Hello,

We build belt-driven linear axes for a large maker of electronics assembly lines. They renegotiate our price every year, so we need a 200 W AC servo motor at 140 dollars or less, falling 3 % a year. We take 50,000 a year.

It runs on our 200 V three-phase amplifier: 2.0 A rated, 6.0 A peak. We need 0.637 N m continuously at 3000 rpm, 1.91 N m at peak, and 4500 rpm top speed. The amplifier reads 2048 lines per turn plus an index, as RS-422 pairs on 5 V, and needs the rotor's position at power-up. The axes are horizontal and need no holding without power.

Our motor plates have a through bore of 50 H7 and four M5 threads on a 70 mm circle. The screws go in from the motor's side with a hex key. The pilot may be 3 mm high. The shaft is 14 h6, ends 30 mm from the mounting face and carries a 5 x 5 key. Our pulley's hub stops 11 mm from that face. The belt pulls with 245 N, 20 mm in front of the face; thrust reaches 74 N either way. Bearings should last 20,000 h at rated speed.

Behind the plate there is room for a standard 60 mm square frame and 110 mm of length, with the leads leaving at one side. Mass is limited to 1.25 kg with leads, and rotor inertia to 0.16 kg cm2, because the axes start and stop all day. The leads reach a bracket 250 mm away, ending in 4-way and 9-way AMP Mini-Universal plugs.

The air is up to 40 C, with oil mist and splashes: IP55. The plate is aluminium, at least 250 x 250 x 6 mm. The winding must stay within class B.

You are a small-motor works. We know that your moulding shop fills no plastic wall under 0.6 mm, and that hand work on the winding line is dear. Please plan around both.

Regards,
Purchasing, linear axes

---

## What the belt and the amplifier ask

Rated torque and 0.038 N m of drag at 2.0 A need 0.675 / 2.0 = 0.34 N m/A with the magnets hot. Peak torque at 6.0 A needs nearly the same constant, so the iron may hardly saturate.

The bearings sit 4 and 58.5 mm behind the mounting face. The belt pulls 24 mm in front of the first:

- rear bearing: 245 x 24 / 54.5 = 108 N
- front bearing: 245 + 108 = 353 N, plus 74 N thrust and 40 N spring preload

## Filling a 60 mm square

| Choice | Taken | Alternative | Why it loses |
|---|---|---|---|
| Magnets | NdFeB, 30 mm stack | ferrite | 0.4 T against 1.28 T asks for a 96 mm stack; the 110 mm limit leaves 41 |
| Stator | 12 separate teeth, wound before closing | one-piece ring | the slot mouth is 0.76 mm; a winding nozzle for 0.52 mm wire does not pass |
| Slot insulation | moulded end caps and 0.2 mm film | full-length moulding | a 0.6 mm wall takes 0.4 mm more per flank, nearly one 0.45 mm wire layer |
| Frame | extrusion | die casting | a 48.5 mm core at 1 degree of draft leaves 0.8 mm a side to turn away, and the bolt holes need deep drilling |
| Encoder | built onto the motor shaft | bought unit with its own bearings | two more bearings and a coupling to pay for |

The corners are relieved behind 6 mm flange ears, so a straight hex key reaches the M5 screws.

## Torque from 30 mm of iron

Each tooth carries 58 turns of 0.475 mm copper. Four coils in series make a phase, and the phases meet in a star. A mean turn is 83 mm, so a phase has 232 x 0.083 x 0.0172 / 0.177 = 1.9 ohms cold and about 2.4 hot. Copper loss at the amplifier's full 2.0 A is 3 x 2.0² x 2.4 = 29 W. With iron, seal and bearings I estimate 41 W in all, which puts the winding near 95 C on the customer's plate. Epoxy round the coil ends carries heat to the frame.

I estimate 0.380 N m/A cold and 0.357 hot. Iron, seal and bearings take 12 W, at 3000 rpm a drag of 12 / 314 = 0.038 N m, so rated load draws (0.637 + 0.038) / 0.357 = 1.89 A. A 28 mm stack would give only 0.333 N m/A hot and draw 2.03 A, more than the amplifier's 2.0. At 4500 rpm the voltage between lines is 0.380 / √3 x 471 = 103 V, well under the supply.

The frame is shrunk on the core, 0.08 mm tight. Aluminium outgrows steel by 52 x 11.5e-6 x 70 = 0.04 mm at 90 C, so half the grip remains. That is 0.04 / 52 x 70,000 = 54 MPa of hoop stress. Over the thinnest 1.4 mm wall it presses the core with 2.9 MPa, worth about 55 N m at 0.15 friction.

## A light rotor

Eight arc magnets, 8.4 x 2.2 x 30 mm, lie between ridges on a 24 mm core. At 4500 rpm one pulls outward with 0.0037 x 0.013 x 471² = 11 N. No adhesive lies under them in the model, so the 0.1 mm glass wrap holds that: 8 x 11 / (2π) = 14 N of tension over 3 mm2 is 5 MPa, little for glass tape. The wrap clears the teeth by 0.3 mm.

A solid core would bring the inertia to about 0.163 kg cm2, over the limit. Eight holes under the magnets' middles, where little flux runs, take off 0.013.

The core is pressed on the shaft with a nominal 0.04 mm. At the loose end of the tolerances only 0.01 may remain: 61 MPa for a plain ring, taken as 30 because of the holes. That still carries 0.12 x 30 x π x 12.5² x 30 / 2 = 27 N m.

## Bearings, shaft and seal

The front bearing must pass over a 14 mm shaft, so its bore is 15. A 6002 would last about 14,000 h (5.6 kN against 0.41 kN equivalent). The 6202 lasts (7650 / 426)³ million turns, or about 32,000 h. Its outer ring is clamped by a plate with three screws of its own, which stay tight while the seal is changed. The rear 6000 slides in its bore under a wave washer and takes up expansion.

Bending at the circlip groove is 245 x 18 / (π x 14.3³ / 32) = 15 MPa, or about 60 with the groove's notch, against some 300 that C45 bears in rotating bending. The seal's land is 14.95 mm, so the bearing passes it without touching. The seal housing ends 9.5 mm in front of the face, 1.5 clear of the pulley.

## Reading 43 µm lines

At 14 mm radius, 2048 lines are 43 µm apart. The detector lies on an aluminium carrier centred on the rear bracket. Two dowels locate its board, and a shim under the disc hub sets a 0.15 mm gap. The emitter sits in a dust ring under the main board, across the disc. Further tracks hold the pole position, but A, B and the index take all three signal pairs of the plug. The line driver must send the position on these pairs at power-up, and the customer has yet to say whether the amplifier reads it so. The hub's neck stands out through the main board with two flats, so a spanner can set the commutation angle with the encoder running.

## Making 50,000 a year

| Pieces | Material | Process | What it asks of the shape |
|---|---|---|---|
| Frame | 6063-T6 | extruded, sawn, bored, milled | one section with eight screw holes |
| Flange, rear bracket, cover, carrier | A380 | die-cast, fits machined | draft, 0.5 mm stock on turned faces |
| Tooth and rotor sheets | M400-50A, 0.5 mm | stamped, interlocked in the die | half-sheared pegs |
| End insulator | PPS-GF40 | injection moulded | one shape for both ends |
| Slot liner | PET film | die-cut, folded hot | constant section |
| Dust ring | PBT-GF30 | injection moulded | parted at its foot |
| Shaft | C45 | turned, hardened at the seal, ground | steps falling from one collar |
| Seal housing | 11SMnPb30 | turned | spigot and seal bore in one chucking |
| Bearing plate | S355 | stamped, tapped | flat |
| Disc hub | 6061-T6 | turned, milled | bore and disc seat in one chucking |
| Gasket, two bushes | NBR | compression moulded | parting on a flat face |
| Boards | FR4 | etched | openings for rotor, hub and cable |

Bearings, magnets, seal, code disc, optics, connectors and screws are bought.

## Two leads through the wall

Four 0.5 mm2 wires leave through a rubber bush in the frame. A block of the potting resin grips them behind it. Earth runs half a turn round the rear bearing's hub, for slack, to a bare milled seat on the bracket. The encoder cable leaves through the cover. A crimped ferrule behind its bush takes the pull, and a fork in the carrier stops it turning.

## Assembly and service

1. Wind the teeth, close them into a ring and weld the seams. Drop the ring into the frame at 170 C.
2. Solder the connection board and wires, fit the power bush, and pot.
3. Build the rotor with its bearings, flange, bearing plate and seal. Magnetise it, then guide it in between centres so that it cannot snap against the teeth.
4. Fit the bracket and four M3 tie bolts, then carrier, disc and main board. Set commutation and close the cover.

With the pulley and key off, the seal comes off from the front with three screws, once the glue under its housing is broken; the encoder cover comes off from the rear with four.

## Check against the brief

| Target | Verdict |
|---|---|
| 0.637 N m at 2.0 A | not shown yet: 1.89 A hot is an estimate with 6 % in hand; the torque constant must be worked out from the field, and is still to be measured |
| 1.91 N m at 6.0 A | to be tested; about 2.0 estimated hot, little margin; the field calculation must cover saturation |
| 4500 rpm | to be tested; 103 V between lines before load drops |
| 2048 lines, index, start position | to be tested; the boards' chips are not drawn, and must be first, with the start position's way to the amplifier |
| Bearing life 20,000 h | fatigue life met by calculation, 32,000 h at the front, the worse one; grease life at 80 C to be tested |
| Plate, shaft, key, pulley | met: pilot 49.99 x 3, four 5.5 holes on 70, shaft 14 h6 to 30, key 5 x 5, seal housing to 9.5 of the 11 |
| 60 mm frame, 110 mm long | met, 60 before paint and 98.5; on the leads' side the bushes stand out by up to 1.2 mm |
| 1.25 kg | met, 1.1 kg: parts and leads add up to 1.05, the rest is allowance |
| 0.16 kg cm2 | met by calculation, about 0.15 |
| Leads 250 mm, 4-way and 9-way plugs | met, about 290 for the shorter |
| Plastic walls from 0.6 mm | met, about 0.66 beside the insulator's pin holes |
| Little hand work on the winding | missed: the liners are folded by hand |
| No holding without power | met, so no brake is fitted |
| IP55; class B | to be tested |
| 140 dollars, falling 3 % a year | neither is costed; served by the extrusion, the single insulator and the built-in encoder; needs quotes and cycle times for 50,000 a year |

Still missed:

- The 24 hand-folded liners add hand work to every motor. The winding line must fold them from the reel and close them over the coils by machine; that station has still to be worked out and priced.

Weak spot, still open:
- Full inward thrust opens the optical gap to an estimated 0.3 mm and weakens the signal. This needs testing cold, when the gap is widest, and hot with an aged emitter. If the signal is too weak, the wave washer must push with more than the 74 N of thrust, and the bearing life be worked out again.

The folding station is not in the model below. It must run before the first series.

design.py (build123d, millimetres) builds the pieces and their assembly, and ends with product, the parts list, where each made piece names the folder of its shop programs. Its other words: bodies: what moves as one, the first standing still; joins: how the copies of a body hold; joints: a tree, each at 0 in the pose drawn; flexible: thin and springy; cables: drawn only; order: each copy with the way it comes from, and how far; show: about six seconds of the product at work; in_place: wound, tied or threaded where it sits; yearly: how many are made in a year; spec: the ratings, loads, sizes and flows of such a product; drives: what moves each axis; tools: tool points with their payload. Part 1 of 2:

FILE: design.py
"""200 W AC servo motor, 60 mm frame: 12 wound teeth, 8 poles, oil seal, 2048-line optical encoder.

Pieces on the motor's axis are built with z along it, pointing to the rear, and y toward the leads.
A "depth" is measured rearward from the mounting face.
"""

import math
from functools import cache

from build123d import *


# Body
FRAME = 60
FLAT = 37  # width of each side between the corner reliefs
RELIEF_R = 5.5
EDGE_R = 1.5
BODY_L = 98.5
FLANGE_L = 11.5
FRAME_L = 48.5
BRACKET_L = 4
BRACKET_AT = FLANGE_L + FRAME_L
GASKET_AT = BRACKET_AT + BRACKET_L
STOCK = 0.5  # on the faces of die castings that are turned
OUTER_DRAFT = 1
CORE_DRAFT = 3
LEAD_IN = 0.4
PLASTIC_GRIP = 0.09  # by which film, knurl and plug press on what they grip
ROOT_R = 0.6  # at the floor of cored pockets
EDGE_BREAK = 0.2

# Mounting face of the 60 mm servo frame: pilot 50 h7 x 3, four holes for M5 on a circle of 70
EAR_T = 6
EAR_R = 4
EAR_EDGE_R = 0.8
PILOT_D = 49.99
PILOT_H = 3
MOUNT_PCD = 70
MOUNT_HOLE = 5.5

# Bearings to ISO 15: bore, outside, width, outside of the inner ring
FRONT_BEARING = (15, 35, 11, 21.4)
REAR_BEARING = (10, 26, 8, 15.1)
FRONT_BEARING_AT = -1.5
PLATE_AT = FRONT_BEARING_AT + FRONT_BEARING[2]
REAR_BEARING_AT = 54.5
WAVE_OD, WAVE_ID, WAVE_T, WAVE_HIGH = 25.6, 21.4, 0.3, 1.4  # 3.2 high when free: 40 N of preload
WAVE_SEAT = (25.8, 20, 0.3)  # DIN 988: keeps the wave washer off the aluminium

# Inside of the flange
LIP_BORE = 31
FLANGE_HUB_D = 41
BEARING_NIP = 0.2  # the plate bears on the outer ring alone, also on one that is 0.12 under its width
FLANGE_HUB_AT = PLATE_AT - BEARING_NIP
FLANGE_ROOM_D = 48
FLANGE_POCKET_AT = 2.5
FLANGE_WALL, TIE_BOSS_R = 2.3, 3
SPIGOT_L = 2
SPIGOT_PLAY = 0.03
PLATE_D, PLATE_T = 47.5, 2.5
PLATE_TAB_W, PLATE_TAB_R = 21, 25.2  # lies in a pocket, and lines the plate up with its screws

# Screws
TIE_BOLT_XY = (-14, 25.5)  # four, a quarter turn apart
TIE_BOLT_L = 55
M3_CLEAR = 3.4
TIE_THREAD_L, TIE_DRILL_L = 8, 9.5
TIE_SINK_D, TIE_SINK = 6, 2.5  # the heads lie in the bracket, below the cover's mouth
COVER_SCREW_XY = (15, 26)  # four, a quarter turn apart
COVER_SCREW_L = 35
SEAL_SCREW_R = 21
SEAL_SCREW_ANGLES = (90, 210, 330)
SEAL_SCREW_L = 6
PLATE_SCREW_ANGLES, PLATE_SCREW_L = (30, 150, 270), 12  # under the seal housing: the bearing stays clamped while the seal is changed
PLATE_SINK_D = 4.8  # down to the mounting face's level
M25_CLEAR = 2.9

# Oil seal and its housing
HOUSING_D = 35
HOUSING_END = 9.5  # in front of the mounting face
HOUSING_H = HOUSING_END - PILOT_H
RIM_D, RIM_T = 47.5, 1
HOUSING_SPIGOT_L = 1.2
HOUSING_LIP_D, HOUSING_LIP_T = 24.5, 1
SEAL_OD, SEAL_W = 28, 5  # rotary shaft seal 15 x 28 x 5

# Shaft: 14 h6, with a seat for a key to DIN 6885
SHAFT_D = 14
SHAFT_OUT = 30
LAND_END = 11  # a hub stops here, clear of the seal housing
LAND_D, LAND_TO = 14.95, -3.6  # the seal's land, 15 h11 to DIN 3760; the bearing passes it without touching
LAND_LEAD = 25  # degrees, for the seal's lip and the bearing
COLLAR_D, COLLAR_L = 19.2, 3
SHOULDER_D = 16
NECK_D = 12
TAIL_D, TAIL_AT, SHAFT_END = 8, 63, 74
TAIL_THREAD_L, TAIL_DRILL_L = 7.5, 9.5
CENTRE_D = 3.6  # 60 degree centre holes in both ends
BEARING_GRIP = 0.006  # k5
CIRCLIP_GROOVE, CIRCLIP_SLOT, CIRCLIP_T = 14.3, 1.1, 1  # DIN 471
KEY_W, KEY_L, KEY_SEAT, KEY_AT = 5, 16, 3, -20
KEY_GRIP = 0.025  # the seat is P9
FILM_T, FILM_FROM = 0.15, -11
BAND_T, BAND_AT, BAND_TURNS = 1, -19.3, (2.6, 1.6)

# Stator core
TEETH = 12
CORE_D = 52
CORE_GRIP = 0.08  # shrink fit in the frame; half of it is left at 90 C
CORE_STOP_D = 51  # the frame's bore in front of the core
BORE_D = 29.2
SHEET_T, SHEETS = 0.5, 60
STACK_L = SHEET_T * SHEETS
STACK_AT = 18.7
STACK_END = STACK_AT + STACK_L
TOOTH_W = 4.6
YOKE_Y = 22.8  # flat inner side of the yoke
TIP_Y = 15.35  # where the tooth widens to its tips
TIP_ANGLE = 13.5
TIP_T = 0.5  # the die needs one sheet thickness
TONGUE_R, TONGUE_D, TONGUE_OUT = 24.8, 0.8, 0.2
DOVETAIL = (0.8, 1.2, 0.5)  # mouth, floor, depth
INTERLOCK_D, INTERLOCK_H, INTERLOCK_GRIP = 1.2, 0.25, 0.01  # half-sheared pegs, by which the die locks each sheet into the one before
TOOTH_INTERLOCKS = [(0, 17), (0, 21.5)]
PILOT_HOLE, PILOT_XY = 1.5, (0, 24.25)  # for the die's pilot, and then for the insulator's peg

# Winding
LINER_T = 0.2  # film between coil and core, and folded over the coil between the phases; the mould fills nothing so thin
LINER_R = 0.2  # inside its folds
LINER_OUT = 1.3  # it laps the insulator at each end: 1.5 from wire to iron, through resin
FLAP_GAP, FLAP_Y = 0.05, 14.95  # from the slot's middle to the flap; its end, past the liner's other edge
SADDLE_H, SADDLE_R = 1.8, 0.5
CHEEK_H, OUTER_CHEEK_H, CHEEK_DRAFT = 5, 4.4, 0.6
INNER_CHEEK_W = 7
OUTER_CHEEK_Y, OUTER_CHEEK_W = 25.1, 11.6
STANDOFF_W = 2.4
PEG_PLAY, PEG_L = 0.1, 1.5  # the insulator's and the dust ring's pegs
PIN_XY, PIN_D, PIN_L, PIN_SEAT = (2.6, 23.8), 1, 4.6, 2.4
PIN_GRIP = 0.01  # on the plain shank; its knurl bites deeper
COPPER_D, WIRE_D = 0.475, 0.52  # bare, and over its enamel at the largest: 11.3 A/mm2 at rated current
COIL_LAYERS = (13, 13, 12, 10, 6, 4)  # turns; each layer lies in the grooves of the one below, and ends at the yoke
TURNS = sum(COIL_LAYERS)
COIL_X = TOOTH_W / 2 + LINER_T
COIL_Y = (TIP_Y + LINER_T, YOKE_Y - LINER_T)
RING_BOARD_D, RING_BOARD_BORE, RING_BOARD_T = 51, 33, 1
RING_BOARD_AT = STACK_END + CHEEK_H
PHASE_PADS = {"U": (6.1, 17.1), "V": (1.55, 18.1), "W": (-3, 17.9)}
PIN_HOLE = 1.2
RESIN_BORE, RESIN_HUB_BORE, RESIN_OVER_BOARD = 30.2, 32, 1.2
ANCHOR_W, ANCHOR_END = 20, 59  # a block of the resin grips the four power wires, and backs their bush

# Rotor
POLES = 8
ROTOR_D = 24
ROTOR_BORE = 12.5
ROTOR_GRIP = 0.04  # H7/s6: this fit alone carries the torque
RIDGE_W, RIDGE_H = 0.6, 0.6
LIGHTENING_D, LIGHTENING_R = 3.2, 9.2
MAGNET_W, MAGNET_T, MAGNET_EDGE = 8.4, 2.2, 1.45
WRAP_T = 0.1

# Rear bracket, from its face on the frame
BRACKET_HUB_D = 31
BRACKET_ROOM_D = 48.4
BRACKET_WEB_AT = 3
BRACKET_SEAT_D, BRACKET_SEAT_AT = 52, 6  # locates the cover and carries the encoder
BRACKET_BOSS_D, BRACKET_BOSS_AT = 18, 8  # locates the encoder
BRACKET_HOLE_D = 11
BRACKET_GAP_W = 22  # in the spigot, for the power wires' anchor
EARTH_R, EARTH_ANGLE, EARTH_LUG_TURN = 20.3, 305, 198  # half a turn from the bush, which is the earth wire's slack
EARTH_SEAT_W, EARTH_SEAT_L = 6, 5.5  # milled through the casting's skin, and left bare
LUG_T, LUG_BARREL_D, LUG_L = 0.75, 3.3, 9
LOCK_WASHER = (5.6, 3.1, 1)  # DIN 7980

# Encoder cover
GASKET_T, GASKET_GAP = 1, 0.75
COVER_AT = GASKET_AT + GASKET_GAP
COVER_L = BODY_L - COVER_AT
COVER_DRAFT = 0.85
COVER_END_R = 0.9
NOTCH_XY, NOTCH_L, NOTCH_R, NOTCH_ROOT_R = (11.4, 22.5), 6, 2, 0.45
COVER_WALL, COVER_FLOOR, COVER_CORE_DRAFT = 1.6, 3, 1.7
COVER_PLAY = 0.2  # round the bracket's seat
COVER_BOSS_X = 11.4
COVER_STOP_D = 4.6  # milled with the mouth; the screws clamp through these, with the gasket squeezed by a quarter

# Encoder
CARRIER_AT = BRACKET_AT + BRACKET_SEAT_AT
CARRIER_D, CARRIER_T = 51, 3
CARRIER_SCREW_R, CARRIER_SCREW_ANGLES = 22, (35, 215)
POST_R, POST_ANGLES, POST_D, POST_H, POST_DRAFT = 21.8, (60, 180, 300), 5, 12, 1.5
POST_THREAD_L, POST_DRILL_L = 5.2, 6.5
CORE_GAP_W, CORE_GAP_Y = 13, 19.6  # way for the cable's cores past carrier and board
FORK_W, FORK_Y = 19, 27.6  # on both sides of that way; it keeps the cable's ferrule from turning
TRACK_R = 14  # middle of the disc's tracks
SUB_BOARD_T, SUB_BOARD_X, SUB_BOARD_W, SUB_TONGUE_W = 1, 7.5, 28, 16
SUB_BOARD_INNER_R, SUB_BOARD_R = 9.5, 17.7
SUB_SCREW_XY = (13, 7)
DOWEL_XY, DOWEL_D, DOWEL_L, DOWEL_FIT = (10, 11.3), 2, 5, 0.02  # so much tight in the carrier, and free in the detector board
M2_CLEAR = 2.2
DETECTOR = (5, 7.4, 1.6)
MASK_W, MASK_T = 4, 0.5  # its windows lie within a square of 2.8, inside the emitter's beam
OPTICAL_GAP = 0.15  # 0.1 when hot; rays 2 degrees off the axis blur the 43 um lines by 10 um
SUB_BOARD_AT = CARRIER_AT + CARRIER_T
DETECTOR_AT = SUB_BOARD_AT + SUB_BOARD_T
DISC_AT = DETECTOR_AT + DETECTOR[2] + MASK_T + OPTICAL_GAP
DISC_D, DISC_BORE, DISC_T = 33, 12, 1
HUB_AT, HUB_D, HUB_L, HUB_SPIGOT_L, HUB_HOLE = 68.5, 17, 19, 8, 3.2
HUB_NECK_D, HUB_FLATS, HUB_FLATS_L = 8, 7, 3  # stands out of the main board: a spanner sets the commutation angle, through a whole turn
HUB_SCREW_L = 20
SHIM_D, SHIM_BORE, SHIM_T = 7.85, 4, 0.5  # DIN 988, picked from 0.1 to 1 to set the optical gap
HUB_FLOOR = SHAFT_END + SHIM_T - HUB_AT
DUST_RING_D, DUST_RING_WALL, DUST_RING_DRAFT = 38.2, 1.2, 0.6
DUST_RING_GAP = 0.3  # over the carrier and the detector board: the main board seats on its posts alone
DUST_RING_H = POST_H - DUST_RING_GAP
TONGUE_PLAY = 0.6  # on each side of the detector board's tongue, past the rounds at its root
RING_PEG_D, RING_PEG_R, RING_PEG_ANGLES = 1, 18.37, (135, 225)
GUIDE_PLAY = 0.1  # two ribs of the dust ring run down a post, and lead the main board's socket onto the stacker
HOLDER_W, HOLDER_H = 8, 6.2  # further from the disc than the wave washer can give
LED_D, LED_L, LED_RIM_D, LED_RIM_T, LED_SUNK, LED_PITCH = 4.7, 5.2, 5.4, 0.4, 0.9, 2.54
LED_TAB, LED_TAB_ANGLE = 1, 45  # its polarity
LED_PLAY = 0.1  # it sits on its rim, and its soldered leads keep it there
MAIN_BOARD_AT = SUB_BOARD_AT + POST_H
MAIN_BOARD_D, MAIN_BOARD_BORE, MAIN_BOARD_T = 49, 9, 1.6
STACKER_X, STACKER_WAYS, STACKER_PITCH, STACKER_HOLE = 22, 11, 1.27, 0.65
STACKER_W, STACKER_PIN, STACKER_SOCKET_H, STACKER_MATED = 2.1, 0.4, 4.3, 3
SOCKET_Y, SOCKET_PITCH, SOCKET = 14, 1.25, (14.5, 4.25, 4.05)  # JST GH, 9 ways, top entry
BOARD_PLUG_OUT = 3.2

# Leads
POWER_EXIT_AT, POWER_BUSH_L, POWER_BUSH_W, POWER_BUSH_PROUD = 56.6, 16.6, 4.4, 0.4
POWER_HEAD_T, POWER_SLOT_L, POWER_SLOT_W = 1.2, 13.6, 3.2  # the bush's head sits on a step in the slot
POWER_WIRE_D, POWER_PITCH = 1.9, 3.1
CONDUCTOR_D = 0.8  # 0.5 mm2
EARTH_BEND, EARTH_LOOP_AT = 65, 58.2
SLEEVE_D = 8.8
CABLE_EXIT_AT, CABLE_D, CABLE_SLOT_W, SLOT_FLARE = 70, 7, 9, 0.3
CABLE_COLLAR_D, CABLE_COLLAR_H = 9.6, 1.2
BUSH_LIP_T = 1
BUSH_SQUEEZE = 0.1  # on each face, outside and in the holes: a seventh of the rubber
FERRULE_L, FERRULE_T, FERRULE_FLANGE = 3, 0.35, (12.6, 9.6, 0.5)  # its flange is wider than the slot
CORE_WIRE_D = 1
PLUG_PITCH, PLUG_BODY_L, PLUG_L, PLUG_RIM, SILO_W = 4.14, 14, 23.5, 0.8, 3.5  # Mini-Universal MATE-N-LOK
CONTACT_AT = 2
LABEL_L, LABEL_W, LABEL_T, LABEL_AT = 34, 20, 0.1, 27.5

ON_BASE = (Align.CENTER, Align.CENTER, Align.MIN)
FROM_CORNER = (Align.MIN, Align.MIN)
FROM_EDGE = (Align.CENTER, Align.MIN)
FORWARD = Rot(Y=180)  # turns a piece's z toward the shaft's end
OUTWARD = Rot(X=-90)  # turns a piece's z along the leads


def polar(radius, angle):
    return radius * math.cos(math.radians(angle)), radius * math.sin(math.radians(angle))


def slope(angle):
    return math.tan(math.radians(angle))


def quartered(x, y):
    """A point and its three copies, a quarter turn apart."""
    return [(x, y), (-y, x), (-x, -y), (y, -x)]


def row(count, pitch):
    return [(k - (count - 1) / 2) * pitch for k in range(count)]


def level(z):
    return Plane.XY.offset(z)


def half_section(*points):
    """A sketch of (radius, z) points, to revolve about Z."""
    with BuildSketch(Plane.XZ) as sketch:
        Polygon(*points, align=None)
    return sketch.sketch


def mirrored_outline(z, *points):
    """A sketch at height z from the points of its +x half."""
    with BuildSketch(level(z)) as sketch:
        Polygon(*points, *[(-x, y) for x, y in reversed(points)], align=None)
    return sketch.sketch


def drafted(sketch, height, angle, end_r=0.0):
    """Prisms along Z that narrow from the sketch's faces by the draft angle, rounded at their far end."""
    way, prisms = (0, 0, math.copysign(1, height)), []
    for face in sketch.faces():
        with BuildPart() as prism:
            extrude(face, abs(height), dir=way)
            draft(prism.faces().filter_by(Plane.XY, reverse=True), Plane(face.center(), z_dir=way), angle)
            if end_r:
                fillet(prism.faces().filter_by(Plane.XY).sort_by(Axis((0, 0, 0), way))[-1].edges(), end_r)
        prisms.append(prism.part)
    return prisms


def body_outline(z=0):
    """The section that flange, frame, bracket and cover share."""
    with BuildSketch(level(z)) as outline:
        Rectangle(FRAME, FLAT)
        Rectangle(FLAT, FRAME)
        fillet(outline.vertices().sort_by_distance((0, 0, 0))[:4], RELIEF_R)
        fillet(outline.vertices().sort_by_distance((0, 0, 0))[-8:], EDGE_R)
    return outline.sketch


def pocket_outline(z, hub_d, room_d, bosses):
    """The cored ring round a bearing's hub, broken by a boss at each (angle, width)."""
    with BuildSketch(level(z)) as outline:
        Circle(room_d / 2)
        Circle(hub_d / 2, mode=Mode.SUBTRACT)
        for angle, width in bosses:
            with Locations(Rot(Z=angle)):
                Rectangle(room_d, width, align=(Align.MIN, Align.CENTER), mode=Mode.SUBTRACT)
        fillet(outline.vertices(), 1.2)
    return outline.sketch


TIE_BOLTS = quartered(*TIE_BOLT_XY)
COVER_SCREWS = quartered(*COVER_SCREW_XY)
MOUNT_HOLES = quartered(*polar(MOUNT_PCD / 2, 45))
SEAL_SCREWS = [polar(SEAL_SCREW_R, a) for a in SEAL_SCREW_ANGLES]
PLATE_SCREWS = [polar(SEAL_SCREW_R, a) for a in PLATE_SCREW_ANGLES]
CARRIER_SCREWS = [polar(CARRIER_SCREW_R, a) for a in CARRIER_SCREW_ANGLES]
POSTS = [polar(POST_R, a) for a in POST_ANGLES]
SUB_SCREWS = [(SUB_SCREW_XY[0], side * SUB_SCREW_XY[1]) for side in (1, -1)]
DOWELS = [(DOWEL_XY[0], side * DOWEL_XY[1]) for side in (1, -1)]
RING_PEGS = [polar(RING_PEG_R, a) for a in RING_PEG_ANGLES]
EARTH_XY = polar(EARTH_R, EARTH_ANGLE)
TOOTH_ANGLES = [k * 360 / TEETH for k in range(TEETH)]
PINS = [[polar(math.hypot(*PIN_XY), a + math.degrees(math.atan2(PIN_XY[1], side * PIN_XY[0]))) for side in (1, -1)] for a in TOOTH_ANGLES]
STACKER_PINS = [(STACKER_X, y) for y in row(STACKER_WAYS, STACKER_PITCH)]
LED_PINS = [(TRACK_R, y) for y in row(2, LED_PITCH)]
POWER_WIRES_X = row(4, POWER_PITCH)[::-1]  # U, V, W, earth


# ---------------------------------------------------------------- housing

def flange_bore_core():
    """What the die's core leaves in the bearing seat."""
    seat, floor, face = FRONT_BEARING[1] / 2 - 0.3, FRONT_BEARING_AT + STOCK, FLANGE_HUB_AT + STOCK
    return half_section((0, floor), (seat - (face - floor) * slope(CORE_DRAFT), floor), (seat, face), (0, face))


def flange_pockets(z):
    """Four pockets between the hub and the wall. Ribs on the diagonals run out to the pads that carry the spigot."""
    side, boss = FRAME / 2 - FLANGE_WALL, -TIE_BOLT_XY[0] - TIE_BOSS_R
    pad, rib = (FLANGE_ROOM_D / 2 - STOCK) * math.sqrt(2), FLANGE_WALL / math.sqrt(2)
    half = [((pad - rib) / 2, (pad + rib) / 2), (boss, pad - boss), (boss, side)]  # the solid corners close the frame's eight holes
    with BuildSketch(level(z)) as outline:
        with PolarLocations(0, 4):
            Polygon((0, rib), *half, *[(-x, y) for x, y in reversed(half)], align=None)
        Circle(FLANGE_HUB_D / 2, mode=Mode.SUBTRACT)
        with Locations(*SEAL_SCREWS, *PLATE_SCREWS):
            Circle(M25_CLEAR / 2 + 0.7)
        fillet(outline.vertices(), 1.3)
    return outline.sketch


@cache
def flange_casting():
    seam, spigot_end, hub_face, nose = FLANGE_L + STOCK, FLANGE_L + SPIGOT_L + STOCK, FLANGE_HUB_AT + STOCK, -PILOT_H - STOCK
    pilot, spigot, room, lip = PILOT_D / 2 + STOCK, CORE_STOP_D / 2 + STOCK, FLANGE_ROOM_D / 2 - STOCK, LIP_BORE / 2 - STOCK
    with BuildPart() as casting:
        with BuildSketch(level(-STOCK), mode=Mode.PRIVATE) as ears:
            RectangleRounded(FRAME, FRAME, EAR_R)
        add(drafted(ears.sketch, EAR_T + STOCK, OUTER_DRAFT, EAR_EDGE_R))
        add(drafted(body_outline(-STOCK), seam + STOCK, OUTER_DRAFT))
        revolve(half_section((0, nose), (pilot - 0.1, nose), (pilot + 0.1, -STOCK), (0, -STOCK)), Axis.Z)
        revolve(half_section((0, seam), (spigot + 0.1, seam), (spigot - 0.1, spigot_end), (0, spigot_end)), Axis.Z)
        revolve(half_section((0, hub_face), (room - 0.15, hub_face), (room + 0.25, spigot_end), (0, spigot_end)), Axis.Z, mode=Mode.SUBTRACT)
        revolve(flange_bore_core(), Axis.Z, mode=Mode.SUBTRACT)
        revolve(half_section((0, nose), (lip + 0.15, nose), (lip - 0.2, 0), (0, 0)), Axis.Z, mode=Mode.SUBTRACT)
        add(drafted(flange_pockets(spigot_end), FLANGE_POCKET_AT - spigot_end, CORE_DRAFT, ROOT_R), mode=Mode.SUBTRACT)
    return casting.part


SWEPT_R = FRAME * 0.75  # clears the corners of the body on the lathe
FLANGE_FRONT = [(PILOT_D / 2 - LEAD_IN, -PILOT_H), (PILOT_D / 2, LEAD_IN - PILOT_H), (PILOT_D / 2, 0), (SWEPT_R, 0)]
FLANGE_SPIGOT_R = (CORE_STOP_D - SPIGOT_PLAY) / 2
FLANGE_REAR = [(FLANGE_SPIGOT_R - LEAD_IN, FLANGE_L + SPIGOT_L), (FLANGE_SPIGOT_R, FLANGE_L + SPIGOT_L - LEAD_IN), (FLANGE_SPIGOT_R, FLANGE_L), (SWEPT_R, FLANGE_L)]
FLANGE_BORE = [
    (FLANGE_ROOM_D / 2, FLANGE_L + SPIGOT_L), (FLANGE_ROOM_D / 2, FLANGE_HUB_AT), (FRONT_BEARING[1] / 2 + LEAD_IN, FLANGE_HUB_AT),
    (FRONT_BEARING[1] / 2, FLANGE_HUB_AT - LEAD_IN), (FRONT_BEARING[1] / 2, FRONT_BEARING_AT), (LIP_BORE / 2, FRONT_BEARING_AT), (LIP_BORE / 2, -PILOT_H),
]


def make_flange():
    with BuildPart() as flange:
        add(flange_casting())
        revolve(half_section(*FLANGE_BORE, *FLANGE_FRONT, *reversed(FLANGE_REAR)), Axis.Z, mode=Mode.INTERSECT)
        with Locations(*MOUNT_HOLES):
            Hole(MOUNT_HOLE / 2)
        with Locations(*[Pos(*xy, -PILOT_H) * FORWARD for xy in PLATE_SCREWS]):
            CounterBoreHole(M25_CLEAR / 2, PLATE_SINK_D / 2, PILOT_H)
        with Locations(*SEAL_SCREWS):
            Hole(2.5 / 2)  # M2.5
        with Locations(level(FLANGE_L)), Locations(*TIE_BOLTS):
            Hole(3 / 2, TIE_THREAD_L)  # M3
            Hole(2.5 / 2, TIE_DRILL_L)
    return flange.part


def frame_profile():
    """The extruded section. The tips of the cover's screws run into four of its holes."""
    with BuildSketch() as profile:
        add(body_outline())
        Circle(CORE_STOP_D / 2 - STOCK, mode=Mode.SUBTRACT)
        with Locations(*TIE_BOLTS, *COVER_SCREWS):
            Circle(M3_CLEAR / 2, mode=Mode.SUBTRACT)
    return profile.sketch


FRAME_BORE = [
    (CORE_D / 2 + LEAD_IN, FRAME_L), (CORE_D / 2, FRAME_L - LEAD_IN), (CORE_D / 2, STACK_AT - FLANGE_L),
    (CORE_STOP_D / 2, STACK_AT - FLANGE_L), (CORE_STOP_D / 2, LEAD_IN), (CORE_STOP_D / 2 + LEAD_IN, 0),
]


def make_frame():
    with BuildPart() as frame:
        extrude(frame_profile(), FRAME_L)
        revolve(half_section((0, FRAME_L), *FRAME_BORE, (0, 0)), Axis.Z, mode=Mode.SUBTRACT)
        with BuildSketch(Plane.XZ):
            with Locations((0, POWER_EXIT_AT - FLANGE_L)):
                SlotOverall(POWER_SLOT_L, POWER_SLOT_W)
        extrude(amount=-FRAME, mode=Mode.SUBTRACT)
        with BuildSketch(Plane.XZ.offset(-FRAME / 2)):
            with Locations((0, POWER_EXIT_AT - FLANGE_L)):
                SlotOverall(POWER_BUSH_L, POWER_BUSH_W)
        extrude(amount=POWER_HEAD_T, mode=Mode.SUBTRACT)
    return frame.part


BRACKET_NOSE = REAR_BEARING_AT - BRACKET_AT
BRACKET_FLOOR = BRACKET_NOSE + REAR_BEARING[2] + WAVE_HIGH + WAVE_SEAT[2]
BRACKET_SPIGOT_R = (CORE_D - SPIGOT_PLAY) / 2
REAR_SEAT_R = REAR_BEARING[1] / 2 + 0.005  # H7: the outer ring slides
BRACKET_FRONT = [(BRACKET_SPIGOT_R - LEAD_IN, -SPIGOT_L), (BRACKET_SPIGOT_R, LEAD_IN - SPIGOT_L), (BRACKET_SPIGOT_R, 0), (SWEPT_R, 0)]
BRACKET_BORE = [(REAR_SEAT_R + LEAD_IN, BRACKET_NOSE), (REAR_SEAT_R, BRACKET_NOSE + LEAD_IN), (REAR_SEAT_R, BRACKET_FLOOR), (BRACKET_HOLE_D / 2, BRACKET_FLOOR), (BRACKET_HOLE_D / 2, BRACKET_BOSS_AT)]
BRACKET_BOSS_R = (BRACKET_BOSS_D - SPIGOT_PLAY) / 2
BRACKET_REAR = [
    (BRACKET_BOSS_R - LEAD_IN, BRACKET_BOSS_AT), (BRACKET_BOSS_R, BRACKET_BOSS_AT - LEAD_IN), (BRACKET_BOSS_R, BRACKET_SEAT_AT),
    (BRACKET_SEAT_D / 2 - LEAD_IN, BRACKET_SEAT_AT), (BRACKET_SEAT_D / 2, BRACKET_SEAT_AT - LEAD_IN), (BRACKET_SEAT_D / 2, BRACKET_L), (SWEPT_R, BRACKET_L),
]


@cache
def bracket_casting():
    back, seat, boss, spigot_end = BRACKET_L + STOCK, BRACKET_SEAT_AT + STOCK, BRACKET_BOSS_AT + STOCK, -SPIGOT_L - STOCK
    hub, room, bore, hole = BRACKET_HUB_D / 2, BRACKET_ROOM_D / 2, REAR_SEAT_R - 0.3, BRACKET_HOLE_D / 2 - STOCK
    nose, floor = BRACKET_NOSE - STOCK, BRACKET_FLOOR - STOCK
    with BuildPart() as casting:
        add(drafted(body_outline(back), -back - STOCK, OUTER_DRAFT))
        revolve(half_section((room, -STOCK), (room + 0.25, spigot_end), (BRACKET_SPIGOT_R + 0.4, spigot_end), (BRACKET_SPIGOT_R + 0.6, -STOCK)), Axis.Z)
        with BuildSketch(level(spigot_end)):
            Rectangle(BRACKET_GAP_W, FRAME, align=FROM_EDGE)
        extrude(amount=SPIGOT_L, taper=CORE_DRAFT, mode=Mode.SUBTRACT)
        revolve(half_section((0, nose), (hub - 0.3, nose), (hub, -STOCK), (0, -STOCK)), Axis.Z)
        revolve(half_section((0, back), (BRACKET_SEAT_D / 2 + 0.6, back), (BRACKET_SEAT_D / 2 + 0.4, seat), (BRACKET_BOSS_R + 0.6, seat), (BRACKET_BOSS_R + 0.4, boss), (0, boss)), Axis.Z)
        pockets = pocket_outline(-STOCK, 2 * hub, 2 * room, [(a, 7) for a in (*CARRIER_SCREW_ANGLES, EARTH_ANGLE)])
        add(drafted(pockets, BRACKET_WEB_AT + STOCK, 2 * CORE_DRAFT, ROOT_R), mode=Mode.SUBTRACT)
        revolve(half_section((0, nose), (bore, nose), (bore - (floor - nose) * slope(CORE_DRAFT), floor), (hole + 0.1, floor), (hole - 0.1, back), (hole + 0.25, boss), (0, boss)), Axis.Z, mode=Mode.SUBTRACT)
    return casting.part


def make_rear_bracket():
    step = BRACKET_HUB_D / 2 + 1
    with BuildPart() as bracket:
        add(bracket_casting())
        revolve(half_section((step, -SPIGOT_L), (step, BRACKET_NOSE), *BRACKET_BORE, *BRACKET_REAR, *reversed(BRACKET_FRONT)), Axis.Z, mode=Mode.INTERSECT)
        with Locations(level(BRACKET_L)), Locations(*TIE_BOLTS):
            CounterBoreHole(M3_CLEAR / 2, TIE_SINK_D / 2, TIE_SINK)
        with BuildSketch():  # the earth lug's seat
            with Locations(Pos(*EARTH_XY) * Rot(Z=EARTH_LUG_TURN) * Pos(EARTH_SEAT_L / 2, 0)):
                SlotCenterToCenter(EARTH_SEAT_L, EARTH_SEAT_W)
        extrude(amount=-2 * STOCK, mode=Mode.SUBTRACT)
        with Locations(*CARRIER_SCREWS):
            Hole(2.5 / 2)  # M2.5
        with Locations(*COVER_SCREWS, EARTH_XY):
            Hole(3 / 2)  # M3
    return bracket.part


def notches(grow, depth):
    """The four seats for screw heads in the cover's end, set like a pinwheel."""
    with BuildSketch(level(COVER_L)) as seats:
        with PolarLocations(0, 4), Locations((NOTCH_XY[0] - grow, NOTCH_XY[1] - grow)):
            RectangleRounded(10 + grow, 10 + grow, NOTCH_R + grow, align=FROM_CORNER)
    return drafted(seats.sketch, -depth, CORE_DRAFT, NOTCH_ROOT_R)


@cache
def cover_room():
    """The hollow of the cover. Its four slanted corners fit round the bracket's seat."""
    side, flat = FRAME / 2 - COVER_WALL, FLAT / 2 - COVER_WALL
    slant = (BRACKET_SEAT_D / 2 + COVER_PLAY) * math.sqrt(2)
    corner = [(side, flat), (slant - flat, flat), (COVER_BOSS_X, slant - COVER_BOSS_X), (COVER_BOSS_X, side)]
    with BuildPart() as room:
        with BuildSketch(level(-STOCK), mode=Mode.PRIVATE) as mouth:
            Polygon(*[quartered(*p)[k] for k in range(4) for p in corner], align=None)
            fillet(mouth.vertices(), 1.6)
        add(drafted(mouth.sketch, STOCK + COVER_L - COVER_FLOOR, COVER_CORE_DRAFT, ROOT_R))
        add(notches(2, NOTCH_L + COVER_FLOOR), mode=Mode.SUBTRACT)
    return room.part


def cable_slot(width, z, stock=0.0):
    """The U that the encoder cable's bush fills, about the cable; it opens toward +y, at the cover's mouth."""
    mouth = CABLE_EXIT_AT - COVER_AT + stock
    with BuildSketch(level(z)) as slot:
        with BuildLine():
            Polyline((width / 2, 0), (width / 2 + SLOT_FLARE, mouth), (-width / 2 - SLOT_FLARE, mouth), (-width / 2, 0))
            ThreePointArc((-width / 2, 0), (0, -width / 2), (width / 2, 0))
        make_face()
    return slot.sketch


def cover_slot():
    with BuildPart() as slot:
        extrude(Pos(Z=CABLE_EXIT_AT - COVER_AT) * OUTWARD * cable_slot(CABLE_SLOT_W, FRAME / 2 - 4, STOCK), 5, dir=(0, 1, 0))
    return slot.part


@cache
def cover_casting():
    with BuildPart() as casting:
        add(drafted(body_outline(-STOCK), STOCK + COVER_L, COVER_DRAFT, COVER_END_R))
        add(notches(0, NOTCH_L), mode=Mode.SUBTRACT)
        add(cover_room(), mode=Mode.SUBTRACT)
        add(cover_slot(), mode=Mode.SUBTRACT)
        with BuildSketch(level(-STOCK)):
            with Locations(*COVER_SCREWS):
                Circle(COVER_STOP_D / 2 + STOCK)
        extrude(amount=-GASKET_GAP, taper=CORE_DRAFT)
    return casting.part


def make_encoder_cover():
    with BuildPart() as cover:
        add(cover_casting())
        split(bisect_by=Plane.XY)
        with BuildSketch():
            with Locations(*COVER_SCREWS):
                Circle(COVER_STOP_D / 2)
        extrude(amount=-GASKET_GAP)
        with Locations(*COVER_SCREWS):
            Hole(M3_CLEAR / 2)
    return cover.part


def make_cover_gasket():
    with BuildPart() as gasket:
        with BuildSketch():
            offset(body_outline(), -EDGE_BREAK)
            Circle(BRACKET_SEAT_D / 2 + 0.1, mode=Mode.SUBTRACT)
            with Locations(*COVER_SCREWS):
                Circle(COVER_STOP_D / 2 + 0.1, mode=Mode.SUBTRACT)
            with PolarLocations(math.hypot(*TIE_BOLT_XY) - 2, 4, math.degrees(math.atan2(*TIE_BOLT_XY[::-1]))):
                SlotCenterToCenter(4, TIE_SINK_D, mode=Mode.SUBTRACT)  # round the heads of the tie bolts
        extrude(amount=GASKET_T)
    return gasket.part


HOUSING_SPIGOT_R = (LIP_BORE - SPIGOT_PLAY) / 2
HOUSING_FRONT = [(HOUSING_D / 2 - EDGE_BREAK, -HOUSING_H), (HOUSING_D / 2, EDGE_BREAK - HOUSING_H), (HOUSING_D / 2, -RIM_T), (RIM_D / 2, -RIM_T)]
HOUSING_REAR = [(HOUSING_SPIGOT_R - 0.3, HOUSING_SPIGOT_L), (HOUSING_SPIGOT_R, HOUSING_SPIGOT_L - 0.3), (HOUSING_SPIGOT_R, 0), (RIM_D / 2, 0)]
HOUSING_BORE = [
    (SEAL_OD / 2 + 0.3, HOUSING_SPIGOT_L), (SEAL_OD / 2, HOUSING_SPIGOT_L - 0.9), (SEAL_OD / 2, HOUSING_LIP_T - HOUSING_H),
    (HOUSING_LIP_D / 2, HOUSING_LIP_T - HOUSING_H), (HOUSING_LIP_D / 2, -HOUSING_H),
]


def make_seal_housing():
    with BuildPart() as housing:
        revolve(half_section(*HOUSING_BORE, *HOUSING_FRONT, *reversed(HOUSING_REAR)), Axis.Z)
        with Locations(*SEAL_SCREWS):
            Hole(M25_CLEAR / 2)
    return housing.part


def plate_outline():
    with BuildSketch() as outline:
        Rectangle(PLATE_TAB_W, FRAME, align=FROM_EDGE)
        Circle(PLATE_TAB_R, mode=Mode.INTERSECT)
        Circle(PLATE_D / 2)
        fillet([v for v in outline.vertices() if v.Y > 1], 0.5)
    return outline.sketch


def make_bearing_plate():
    """Clamps the front bearing's outer ring."""
    with BuildPart() as plate:
        extrude(plate_outline(), PLATE_T)
        Hole(LIP_BORE / 2)
        with Locations(*PLATE_SCREWS):
            Hole(2.5 / 2)  # M2.5
    return plate.part


def make_label():
    with BuildPart() as label:
        with BuildSketch():
            RectangleRounded(LABEL_W, LABEL_L, 0.5)
        extrude(amount=LABEL_T)
    return label.part


# ---------------------------------------------------------------- stator

def tooth_outline():
    half, back, bore = 180 / TEETH, (CORE_D + CORE_GRIP) / 2, BORE_D / 2
    yoke_x = YOKE_Y * slope(half)
    tip, tip_back = polar(bore, 90 - TIP_ANGLE), polar(bore + TIP_T, 90 - TIP_ANGLE)
    mouth, floor, depth = DOVETAIL
    with BuildSketch() as outline:
        with BuildLine():
            for side in (1, -1):
                Polyline([(side * x, y) for x, y in (tip, tip_back, (TOOTH_W / 2, TIP_Y), (TOOTH_W / 2, YOKE_Y), (yoke_x, YOKE_Y), polar(back, 90 - half))])
            CenterArc((0, 0), back, 90 - half, 2 * half)
            CenterArc((0, 0), bore, 90 - TIP_ANGLE, 2 * TIP_ANGLE)
        make_face()
        Polygon((-mouth / 2, back), (-floor / 2, back - depth), (floor / 2, back - depth), (mouth / 2, back), align=None, mode=Mode.SUBTRACT)
        with Locations(Rot(Z=half) * Pos(0, TONGUE_R)):
            SlotCenterToCenter(2 * TONGUE_OUT, TONGUE_D)
        with Locations(Rot(Z=-half) * Pos(0, TONGUE_R)):
            SlotCenterToCenter(2 * TONGUE_OUT, TONGUE_D + 0.02, mode=Mode.SUBTRACT)
    return outline.sketch


def interlocked(outline, interlocks):
    """A sheet with a pit below and a peg above at each interlock."""
    with BuildPart() as sheet:
        extrude(outline, SHEET_T, dir=(0, 0, 1))
        with Locations(*interlocks):
            Cylinder(INTERLOCK_D / 2, INTERLOCK_H, align=ON_BASE, mode=Mode.SUBTRACT)
            with Locations(level(SHEET_T)):
                Cylinder((INTERLOCK_D + INTERLOCK_GRIP) / 2, INTERLOCK_H, align=ON_BASE)
    return sheet.part


def make_tooth_lamination():
    with BuildPart() as lamination:
        add(interlocked(tooth_outline(), TOOTH_INTERLOCKS))
        with Locations(PILOT_XY):
            Hole(PILOT_HOLE / 2)
    return lamination.part


def beside_slot_middle(y, gap):
    return y * slope(180 / TEETH) - gap / math.cos(math.pi / TEETH), y


# The middle line of the liner: along the tip, the flank and the yoke, and back down the slot's middle
LINER_LINE = [
    beside_slot_middle(TIP_Y + LINER_T / 2, 2 * LINER_T), (COIL_X - LINER_T / 2, TIP_Y + LINER_T / 2), (COIL_X - LINER_T / 2, YOKE_Y - LINER_T / 2),
    beside_slot_middle(YOKE_Y - LINER_T / 2, FLAP_GAP + LINER_T / 2), beside_slot_middle(FLAP_Y, FLAP_GAP + LINER_T / 2),
]


def make_slot_liner():
    """One length of film wraps each side of a coil. Its flap stands open for winding, and is then folded down."""
    with BuildPart() as liner:
        with BuildSketch():
            with BuildLine():
                FilletPolyline(*LINER_LINE, radius=LINER_R + LINER_T / 2)
            trace(line_width=LINER_T)
        extrude(amount=STACK_L / 2 + LINER_OUT, both=True)
    return liner.part


@cache
def insulator_room():
    """Where the ends of a tooth's two liners lie in its insulator, and the last sheet's pegs."""
    with BuildPart() as room:
        with BuildSketch():
            with Locations((0, TIP_Y)):
                Rectangle(OUTER_CHEEK_W + 1, YOKE_Y - TIP_Y, align=FROM_EDGE)
                Rectangle(TOOTH_W, YOKE_Y - TIP_Y, align=FROM_EDGE, mode=Mode.SUBTRACT)
        extrude(amount=LINER_OUT + 0.1)
        with Locations(*TOOTH_INTERLOCKS):
            Cylinder(INTERLOCK_D / 2 + PEG_PLAY, INTERLOCK_H + PEG_PLAY, align=ON_BASE)
    return room.part


def cheek_outlines():
    """The insulator's two walls, between which the coil's end lies."""
    with BuildSketch() as cheeks:
        with Locations((0, COIL_Y[0])):
            Rectangle(INNER_CHEEK_W, 3, align=(Align.CENTER, Align.MAX))
        Circle(BORE_D / 2 + 0.05, mode=Mode.SUBTRACT)
        add(mirrored_outline(0, (OUTER_CHEEK_W / 2, COIL_Y[1]), (OUTER_CHEEK_W / 2, PIN_XY[1]), (PIN_XY[0] + 1.3, OUTER_CHEEK_Y)))
    return cheeks.sketch


def make_insulator():
    """Stands on the end of a tooth, located by its peg and by the two liners."""
    with BuildPart() as insulator:
        add(drafted(cheek_outlines(), CHEEK_H, CHEEK_DRAFT))
        with BuildSketch(Plane.XZ.offset(-TIP_Y)) as saddle:
            Rectangle(TOOTH_W, SADDLE_H, align=FROM_EDGE)
            fillet(saddle.vertices().group_by(Axis.Y)[-1], SADDLE_R - LINER_T / 2)
        extrude(amount=TIP_Y - YOKE_Y)
        add(insulator_room(), mode=Mode.SUBTRACT)
        with BuildSketch(level(OUTER_CHEEK_H)):  # lowered on both sides of the board's standoff
            with Locations((0, COIL_Y[1])):
                Rectangle(2 * OUTER_CHEEK_W, 4, align=FROM_EDGE)
                Rectangle(STANDOFF_W, 4, align=FROM_EDGE, mode=Mode.SUBTRACT)
        extrude(amount=CHEEK_H, mode=Mode.SUBTRACT)
        with Locations(level(OUTER_CHEEK_H)), Locations(PIN_XY, (-PIN_XY[0], PIN_XY[1])):
            Hole((PIN_D - PIN_GRIP) / 2, PIN_SEAT)
        with Locations(PILOT_XY):
            Cylinder((PILOT_HOLE - PEG_PLAY) / 2, PEG_L, align=(Align.CENTER, Align.CENTER, Align.MAX))
        chamfer(insulator.faces().sort_by(Axis.Z)[0].edges(), 0.2)
    return insulator.part


def coil_layers():
    """(x, first y, last y) of the wire's middle in each layer."""
    ends = [COIL_Y[0] + WIRE_D * (COIL_LAYERS[0] - (1 - k % 2) / 2) for k in range(len(COIL_LAYERS))]
    return [(COIL_X + WIRE_D * (1 + k * math.sqrt(3)) / 2, end - (turns - 1) * WIRE_D, end) for k, (turns, end) in enumerate(zip(COIL_LAYERS, ends))]


def coil_track():
    """The line over liners and insulators that the first layer follows."""
    with BuildSketch(Plane.XZ) as track:
        RectangleRounded(2 * COIL_X, STACK_L + 2 * SADDLE_H, SADDLE_R)
    return track.sketch.wire()


def make_coil():
    """Layers that build up toward the yoke, with both ends wound on the pins."""
    lead_y, lead_z = coil_layers()[0][2], STACK_L / 2 + OUTER_CHEEK_H + WIRE_D / 2 + 0.05
    with BuildPart() as coil:
        with BuildSketch() as turns:
            for x, first, last in coil_layers():
                with Locations((x, (first + last) / 2)):
                    SlotCenterToCenter(last - first, WIRE_D, rotation=90)
        sweep(turns.sketch, coil_track())
        for side in (1, -1):
            with Locations((side * PIN_XY[0], PIN_XY[1], lead_z)):
                Cylinder(PIN_D / 2 + WIRE_D, WIRE_D)
                with Locations((0, lead_y - PIN_XY[1], 0)):
                    Box(WIRE_D, PIN_XY[1] - lead_y, WIRE_D, align=(Align.CENTER, Align.MIN, Align.CENTER))
                    with Locations((0, 0, WIRE_D / 2)):
                        Box(WIRE_D, 0.75 * WIRE_D, 1.5, align=(Align.CENTER, Align.CENTER, Align.MAX))
                Cylinder(PIN_D / 2 + 0.02, 1, mode=Mode.SUBTRACT)
    return coil.part


def make_terminal_pin():
    with BuildPart() as pin:
        Cylinder(PIN_D / 2, PIN_L, align=ON_BASE)
        chamfer(pin.edges().filter_by(GeomType.CIRCLE), 0.15)
        with Locations(level(0.4)), PolarLocations(PIN_D / 2 - 0.1, 6):  # the knurl
            Cylinder(0.1 + PLASTIC_GRIP / 2, PIN_SEAT - 0.8, align=ON_BASE)
    return pin.part


def potting(outside_d, lead_room=0.0):
    """The resin round the coils' ends, cast under vacuum. It also soaks the coils and fills the slots between the two ends."""
    layers, half = coil_layers(), WIRE_D / 2 + 0.02
    (low, _, _), (top, top_from, _) = layers[2], layers[-1]
    with BuildPart() as wound_end:
        with BuildSketch(level(-STACK_L / 2), mode=Mode.PRIVATE) as turns:
            Polygon((COIL_X - 0.3, TIP_Y), (low + half, TIP_Y), (top + half, top_from - 2 * half), (top + half, YOKE_Y), (COIL_X - 0.3, YOKE_Y), align=None)
        sweep(turns.sketch, Pos(Z=-STACK_L / 2) * coil_track())
        extrude(mirrored_outline(0, beside_slot_middle(14, -0.1), beside_slot_middle(YOKE_Y + 0.1, -0.1)), LINER_OUT + LINER_T, dir=(0, 0, 1))
        extrude(mirrored_outline(0, (INNER_CHEEK_W / 2, 14), (INNER_CHEEK_W / 2, COIL_Y[0])), CHEEK_H, dir=(0, 0, 1))
        extrude(mirrored_outline(0, (OUTER_CHEEK_W / 2, COIL_Y[1] - lead_room), (OUTER_CHEEK_W / 2, PIN_XY[1]), (PIN_XY[0] + 1.3, OUTER_CHEEK_Y), (1.2, OUTER_CHEEK_Y + 0.15)), CHEEK_H, dir=(0, 0, 1))
    with BuildPart() as resin:
        add(tube(outside_d, RESIN_BORE, CHEEK_H))
        with PolarLocations(0, TEETH):
            add(wound_end.part, mode=Mode.SUBTRACT)
    return resin.part


def make_front_potting():
    return potting(CORE_STOP_D)


def earth_way():
    """(point, direction) of the earth wire: from the bush, round a bend in the resin, and loose round the bearing's hub."""
    x, bend = POWER_WIRES_X[3], 3 * POWER_WIRE_D
    return [
        (Vector(x, CORE_D / 2, POWER_EXIT_AT), Vector(0, -1)),
        (Vector(x - bend, CORE_D / 2, POWER_EXIT_AT) + Vector(polar(bend, -EARTH_BEND)), Vector(polar(1, 270 - EARTH_BEND))),
        *[(Vector(*polar(EARTH_R, a), EARTH_LOOP_AT), Vector(polar(1, a + 90))) for a in range(145, EARTH_ANGLE - 40, 35)],
    ]


def make_rear_potting():
    board_top, wire_z, way_r = CHEEK_H + RING_BOARD_T, POWER_EXIT_AT - STACK_END, POWER_WIRE_D / 2 + 0.2
    with BuildPart() as resin:
        add(potting(CORE_D, 2 * WIRE_D))
        with Locations(level(CHEEK_H)):
            add(tube(CORE_D, RESIN_HUB_BORE, RING_BOARD_T + RESIN_OVER_BOARD))
            add(tube(RING_BOARD_D, RING_BOARD_BORE, RING_BOARD_T), mode=Mode.SUBTRACT)
        with BuildSketch(level(board_top + RESIN_OVER_BOARD)):  # the anchor
            Rectangle(ANCHOR_W, CORE_D, align=FROM_EDGE)
            Circle(CORE_D / 2, mode=Mode.INTERSECT)
            Circle(RESIN_HUB_BORE / 2, mode=Mode.SUBTRACT)
        extrude(amount=ANCHOR_END - STACK_END - board_top - RESIN_OVER_BOARD)
        with Locations(level(board_top)), Locations(*[p for pair in PINS for p in pair]):
            Cylinder(PIN_D / 2, OUTER_CHEEK_H - PIN_SEAT + PIN_L - board_top, align=ON_BASE, mode=Mode.SUBTRACT)
        for x, pad in zip(POWER_WIRES_X, PHASE_PADS.values()):
            run = Vector(x, CORE_D / 2) - Vector(pad)
            with Locations(Plane((*pad, wire_z), z_dir=run)):
                Cylinder(way_r, run.length + 1, align=ON_BASE, mode=Mode.SUBTRACT)
            with Locations((*pad, board_top)):
                Cylinder(way_r + 0.1, wire_z - board_top + way_r + 0.1, align=ON_BASE, mode=Mode.SUBTRACT)
        points, ways = zip(*[(p - Vector(0, 0, STACK_END), way) for p, way in earth_way()[:3]])
        with BuildSketch(Plane(points[0], z_dir=ways[0])):
            Circle(way_r + 0.1)
        sweep(path=Edge.make_spline(list(points), list(ways)), mode=Mode.SUBTRACT)
    return resin.part


def make_connection_board():
    """Joins four coils in series for each phase, and the phases in a star."""
    with BuildPart() as board:
        with BuildSketch():
            Circle(RING_BOARD_D / 2)
            Circle(RING_BOARD_BORE / 2, mode=Mode.SUBTRACT)
            with Locations(*[p for pair in PINS for p in pair], *PHASE_PADS.values()):
                Circle(PIN_HOLE / 2, mode=Mode.SUBTRACT)
        extrude(amount=RING_BOARD_T)
    return board.part


# ---------------------------------------------------------------- rotor

FRONT_SEAT_D = FRONT_BEARING[0] + BEARING_GRIP
REAR_SEAT_D = REAR_BEARING[0] + BEARING_GRIP
CORE_SEAT_D = ROTOR_BORE + ROTOR_GRIP
# Diameter, from, to, and the height and angle of the chamfer at the end that points away from the collar
SHAFT_FRONT = [
    (SHAFT_D - 0.005, -SHAFT_OUT, -LAND_END, 0.5, 45), (LAND_D, -LAND_END, LAND_TO, (LAND_D - SHAFT_D + 0.005) / 2, LAND_LEAD),
    (FRONT_SEAT_D, LAND_TO, PLATE_AT, (FRONT_SEAT_D - LAND_D) / 2, LAND_LEAD), (COLLAR_D, PLATE_AT, PLATE_AT + COLLAR_L, 0.3, 45),
]
SHAFT_REAR = [
    (TAIL_D - 0.01, SHAFT_END, TAIL_AT, 0.4, 45), (REAR_SEAT_D, TAIL_AT, REAR_BEARING_AT, 0.4, 45), (NECK_D, REAR_BEARING_AT, STACK_END + 0.5, 0.2, 45),
    (CORE_SEAT_D, STACK_END + 0.5, STACK_AT, (CORE_SEAT_D - NECK_D) / 2, 45), (SHOULDER_D, STACK_AT, PLATE_AT + COLLAR_L, 0.2, 45),
]


def stepped(steps):
    """(radius, z) points of shaft steps, from the end toward the collar."""
    points = [p for d, start, end, edge, angle in steps for p in ((d / 2 - edge, start), (d / 2, start + math.copysign(edge / slope(angle), end - start)), (d / 2, end))]
    return [p for p, before in zip(points, [(0, 0), *points]) if math.dist(p, before) > 1e-6]

def make_shaft():
    with BuildPart() as shaft:
        revolve(half_section((0, -SHAFT_OUT), *stepped(SHAFT_FRONT), *reversed(stepped(SHAFT_REAR)), (0, SHAFT_END)), Axis.Z)
        with BuildSketch(level(FRONT_BEARING_AT)):
            Circle(COLLAR_D / 2)
            Circle(CIRCLIP_GROOVE / 2, mode=Mode.SUBTRACT)
        extrude(amount=-CIRCLIP_SLOT, mode=Mode.SUBTRACT)
        with BuildSketch(Plane.XZ.offset(SHAFT_D / 2 - KEY_SEAT)):
            with Locations((0, KEY_AT)):
                SlotOverall(KEY_L - KEY_GRIP, KEY_W - KEY_GRIP, rotation=90)
        extrude(amount=KEY_W, mode=Mode.SUBTRACT)
        with Locations(level(SHAFT_END)):
            Hole(3 / 2, TAIL_THREAD_L)  # M3
            Hole(2.5 / 2, TAIL_DRILL_L)
        for end, inward in ((-SHAFT_OUT, 1), (SHAFT_END, -1)):
            revolve(half_section((0, end), (CENTRE_D / 2, end), (0, end + inward * CENTRE_D / 2 / slope(30))), Axis.Z, mode=Mode.SUBTRACT)
    return shaft.part


LIGHTENING_HOLES = [polar(LIGHTENING_R, k * 360 / POLES) for k in range(POLES)]
ROTOR_INTERLOCKS = quartered(*polar(LIGHTENING_R, 180 / POLES))


def rotor_outline():
    with BuildSketch() as outline:
        Circle(ROTOR_D / 2)
        with PolarLocations(ROTOR_D / 2, POLES, 180 / POLES):
            Rectangle(2 * RIDGE_H, RIDGE_W)  # these space the magnets and drive them
    return outline.sketch


def make_rotor_lamination():
    with BuildPart() as lamination:
        add(interlocked(rotor_outline(), ROTOR_INTERLOCKS))
        Hole(ROTOR_BORE / 2)
        with Locations(*LIGHTENING_HOLES):
            Hole(LIGHTENING_D / 2)  # under the middle of each magnet, where the core carries least flux
    return lamination.part


def make_magnet():
    seat, x = ROTOR_D / 2 + 0.02, MAGNET_W / 2
    foot = math.sqrt(seat**2 - x**2)
    with BuildPart() as magnet:
        with BuildSketch():
            with BuildLine():
                ThreePointArc((-x, foot), (0, seat), (x, foot))
                ThreePointArc((-x, foot + MAGNET_EDGE), (0, ROTOR_D / 2 + MAGNET_T), (x, foot + MAGNET_EDGE))
                for side in (x, -x):
                    Line((side, foot), (side, foot + MAGNET_EDGE))
            make_face()
        extrude(amount=STACK_L, dir=(0, 0, 1))
    return magnet.part


def tube(outside_d, bore, length):
    with BuildPart() as ring:
        Cylinder(outside_d / 2, length, align=ON_BASE)
        Hole(bore / 2)
    return ring.part


def make_magnet_wrap():
    return tube(ROTOR_D + 2 * (MAGNET_T + WRAP_T), ROTOR_D + 2 * MAGNET_T, STACK_L)


def make_key():
    with BuildPart() as key:
        with BuildSketch():
            SlotOverall(KEY_L, KEY_W)
        extrude(amount=KEY_W)
        chamfer(key.faces().filter_by(Plane.XY).edges(), 0.3)
    return key.part


def keyed_outline(grow):
    """What something drawn tight round the shaft and its key encloses."""
    radius, corner = SHAFT_D / 2 + grow, (KEY_W / 2 + grow, KEY_SEAT - KEY_W - SHAFT_D / 2 - grow)
    angle = math.degrees(math.atan2(corner[1], corner[0]) + math.acos(radius / math.hypot(*corner)))
    with BuildSketch() as outline:
        Circle(radius)
        add(mirrored_outline(0, corner, polar(radius, angle)))
    return outline.sketch


def make_shaft_film():
    """Keeps the shaft bright in transit, and comes off before use."""
    length = SHAFT_OUT + FILM_FROM
    with BuildPart() as film:
        extrude(keyed_outline(FILM_T), -length - FILM_T)
        extrude(keyed_outline(-PLASTIC_GRIP / 2), -length, mode=Mode.SUBTRACT)
    return film.part


def make_rubber_band():
    """Doubled round the film."""
    with BuildPart() as band:
        extrude(keyed_outline(FILM_T + BAND_T / 2), -sum(BAND_TURNS))
        for start, width in zip((0, BAND_TURNS[0] + 0.3), (BAND_TURNS[0], BAND_TURNS[1] - 0.3)):
            extrude(level(-start) * keyed_outline(FILM_T + BAND_T), -width)
        extrude(keyed_outline(FILM_T), -sum(BAND_TURNS), mode=Mode.SUBTRACT)
    return band.part


# ---------------------------------------------------------------- encoder

@cache
def carrier_casting():
    with BuildPart() as casting:
        with BuildSketch(level(-STOCK), mode=Mode.PRIVATE) as plate:
            Circle(CARRIER_D / 2)
            Rectangle(FORK_W, FORK_Y, align=FROM_EDGE)
            with Locations((0, CORE_GAP_Y)):
                RectangleRounded(CORE_GAP_W, 10, 1, align=FROM_EDGE, mode=Mode.SUBTRACT)
            with Locations((STACKER_X - 1.7, 0)):  # under the ends of the stacker's pins
                RectangleRounded(10, SUB_TONGUE_W - 1, 1, align=(Align.MIN, Align.CENTER), mode=Mode.SUBTRACT)
            fillet([v for v in plate.vertices() if math.hypot(v.X, v.Y) > CARRIER_D / 2 - 0.01], 1)
        add(drafted(plate.sketch, CARRIER_T + STOCK, CORE_DRAFT))
        with BuildSketch(level(CARRIER_T)):
            with Locations(*POSTS):
                Circle(POST_D / 2)
        extrude(amount=POST_H, taper=POST_DRAFT)
        with BuildSketch(level(CARRIER_T)):
            Circle(BRACKET_BOSS_D / 2 - 0.3)
        extrude(amount=-CARRIER_T - STOCK, taper=5, mode=Mode.SUBTRACT)
    return casting.part


CARRIER_BORE = [(BRACKET_BOSS_D / 2 + LEAD_IN, 0), (BRACKET_BOSS_D / 2, LEAD_IN), (BRACKET_BOSS_D / 2, CARRIER_T)]


def make_encoder_carrier():
    with BuildPart() as carrier:
        add(carrier_casting())
        split(bisect_by=Plane.XY)
        revolve(half_section((0, 0), *CARRIER_BORE, (0, CARRIER_T)), Axis.Z, mode=Mode.SUBTRACT)
        with Locations(*CARRIER_SCREWS):
            Hole(M25_CLEAR / 2)
        with Locations(*DOWELS):
            Hole((DOWEL_D - DOWEL_FIT) / 2)
        with Locations(*SUB_SCREWS):
            Hole(2 / 2)  # M2
        with Locations(level(CARRIER_T + POST_H)), Locations(*POSTS):
            Hole(2 / 2, POST_THREAD_L)  # M2
            Hole(1.6 / 2, POST_DRILL_L)
    return carrier.part


def detector_board_outline():
    with BuildSketch() as outline:
        with Locations((SUB_BOARD_X, 0)):
            Rectangle(SUB_BOARD_R, SUB_BOARD_W, align=(Align.MIN, Align.CENTER))
            with Locations((-SUB_BOARD_X, 0)):
                Circle(SUB_BOARD_R, mode=Mode.INTERSECT)
            Rectangle(MAIN_BOARD_D / 2 - SUB_BOARD_X, SUB_TONGUE_W, align=(Align.MIN, Align.CENTER))
        Circle(SUB_BOARD_INNER_R, mode=Mode.SUBTRACT)
        fillet(outline.vertices(), 0.8)
    return outline.sketch


def make_detector_board():
    with BuildPart() as board:
        extrude(detector_board_outline(), SUB_BOARD_T)
        with Locations(*SUB_SCREWS):
            Hole(M2_CLEAR / 2)
        with Locations(*DOWELS):
            Hole((DOWEL_D + DOWEL_FIT) / 2)
        with Locations(*STACKER_PINS):
            Hole(STACKER_HOLE / 2)
    return board.part


def main_board_outline():
    with BuildSketch() as outline:
        Circle(MAIN_BOARD_D / 2)
        with Locations((0, CORE_GAP_Y)):
            RectangleRounded(CORE_GAP_W, 10, 1, align=FROM_EDGE, mode=Mode.SUBTRACT)
        Circle(MAIN_BOARD_BORE / 2, mode=Mode.SUBTRACT)  # round the hub's neck
    return outline.sketch


def make_main_board():
    with BuildPart() as board:
        extrude(main_board_outline(), MAIN_BOARD_T)
        with Locations(*POSTS):
            Hole(M2_CLEAR / 2)
        with Locations(*RING_PEGS):
            Hole((RING_PEG_D + PEG_PLAY) / 2)
        with Locations(*STACKER_PINS, *LED_PINS):
            Hole(STACKER_HOLE / 2)
    return board.part


def make_detector():
    with BuildPart() as detector:
        Box(*DETECTOR, align=ON_BASE)
    return detector.part
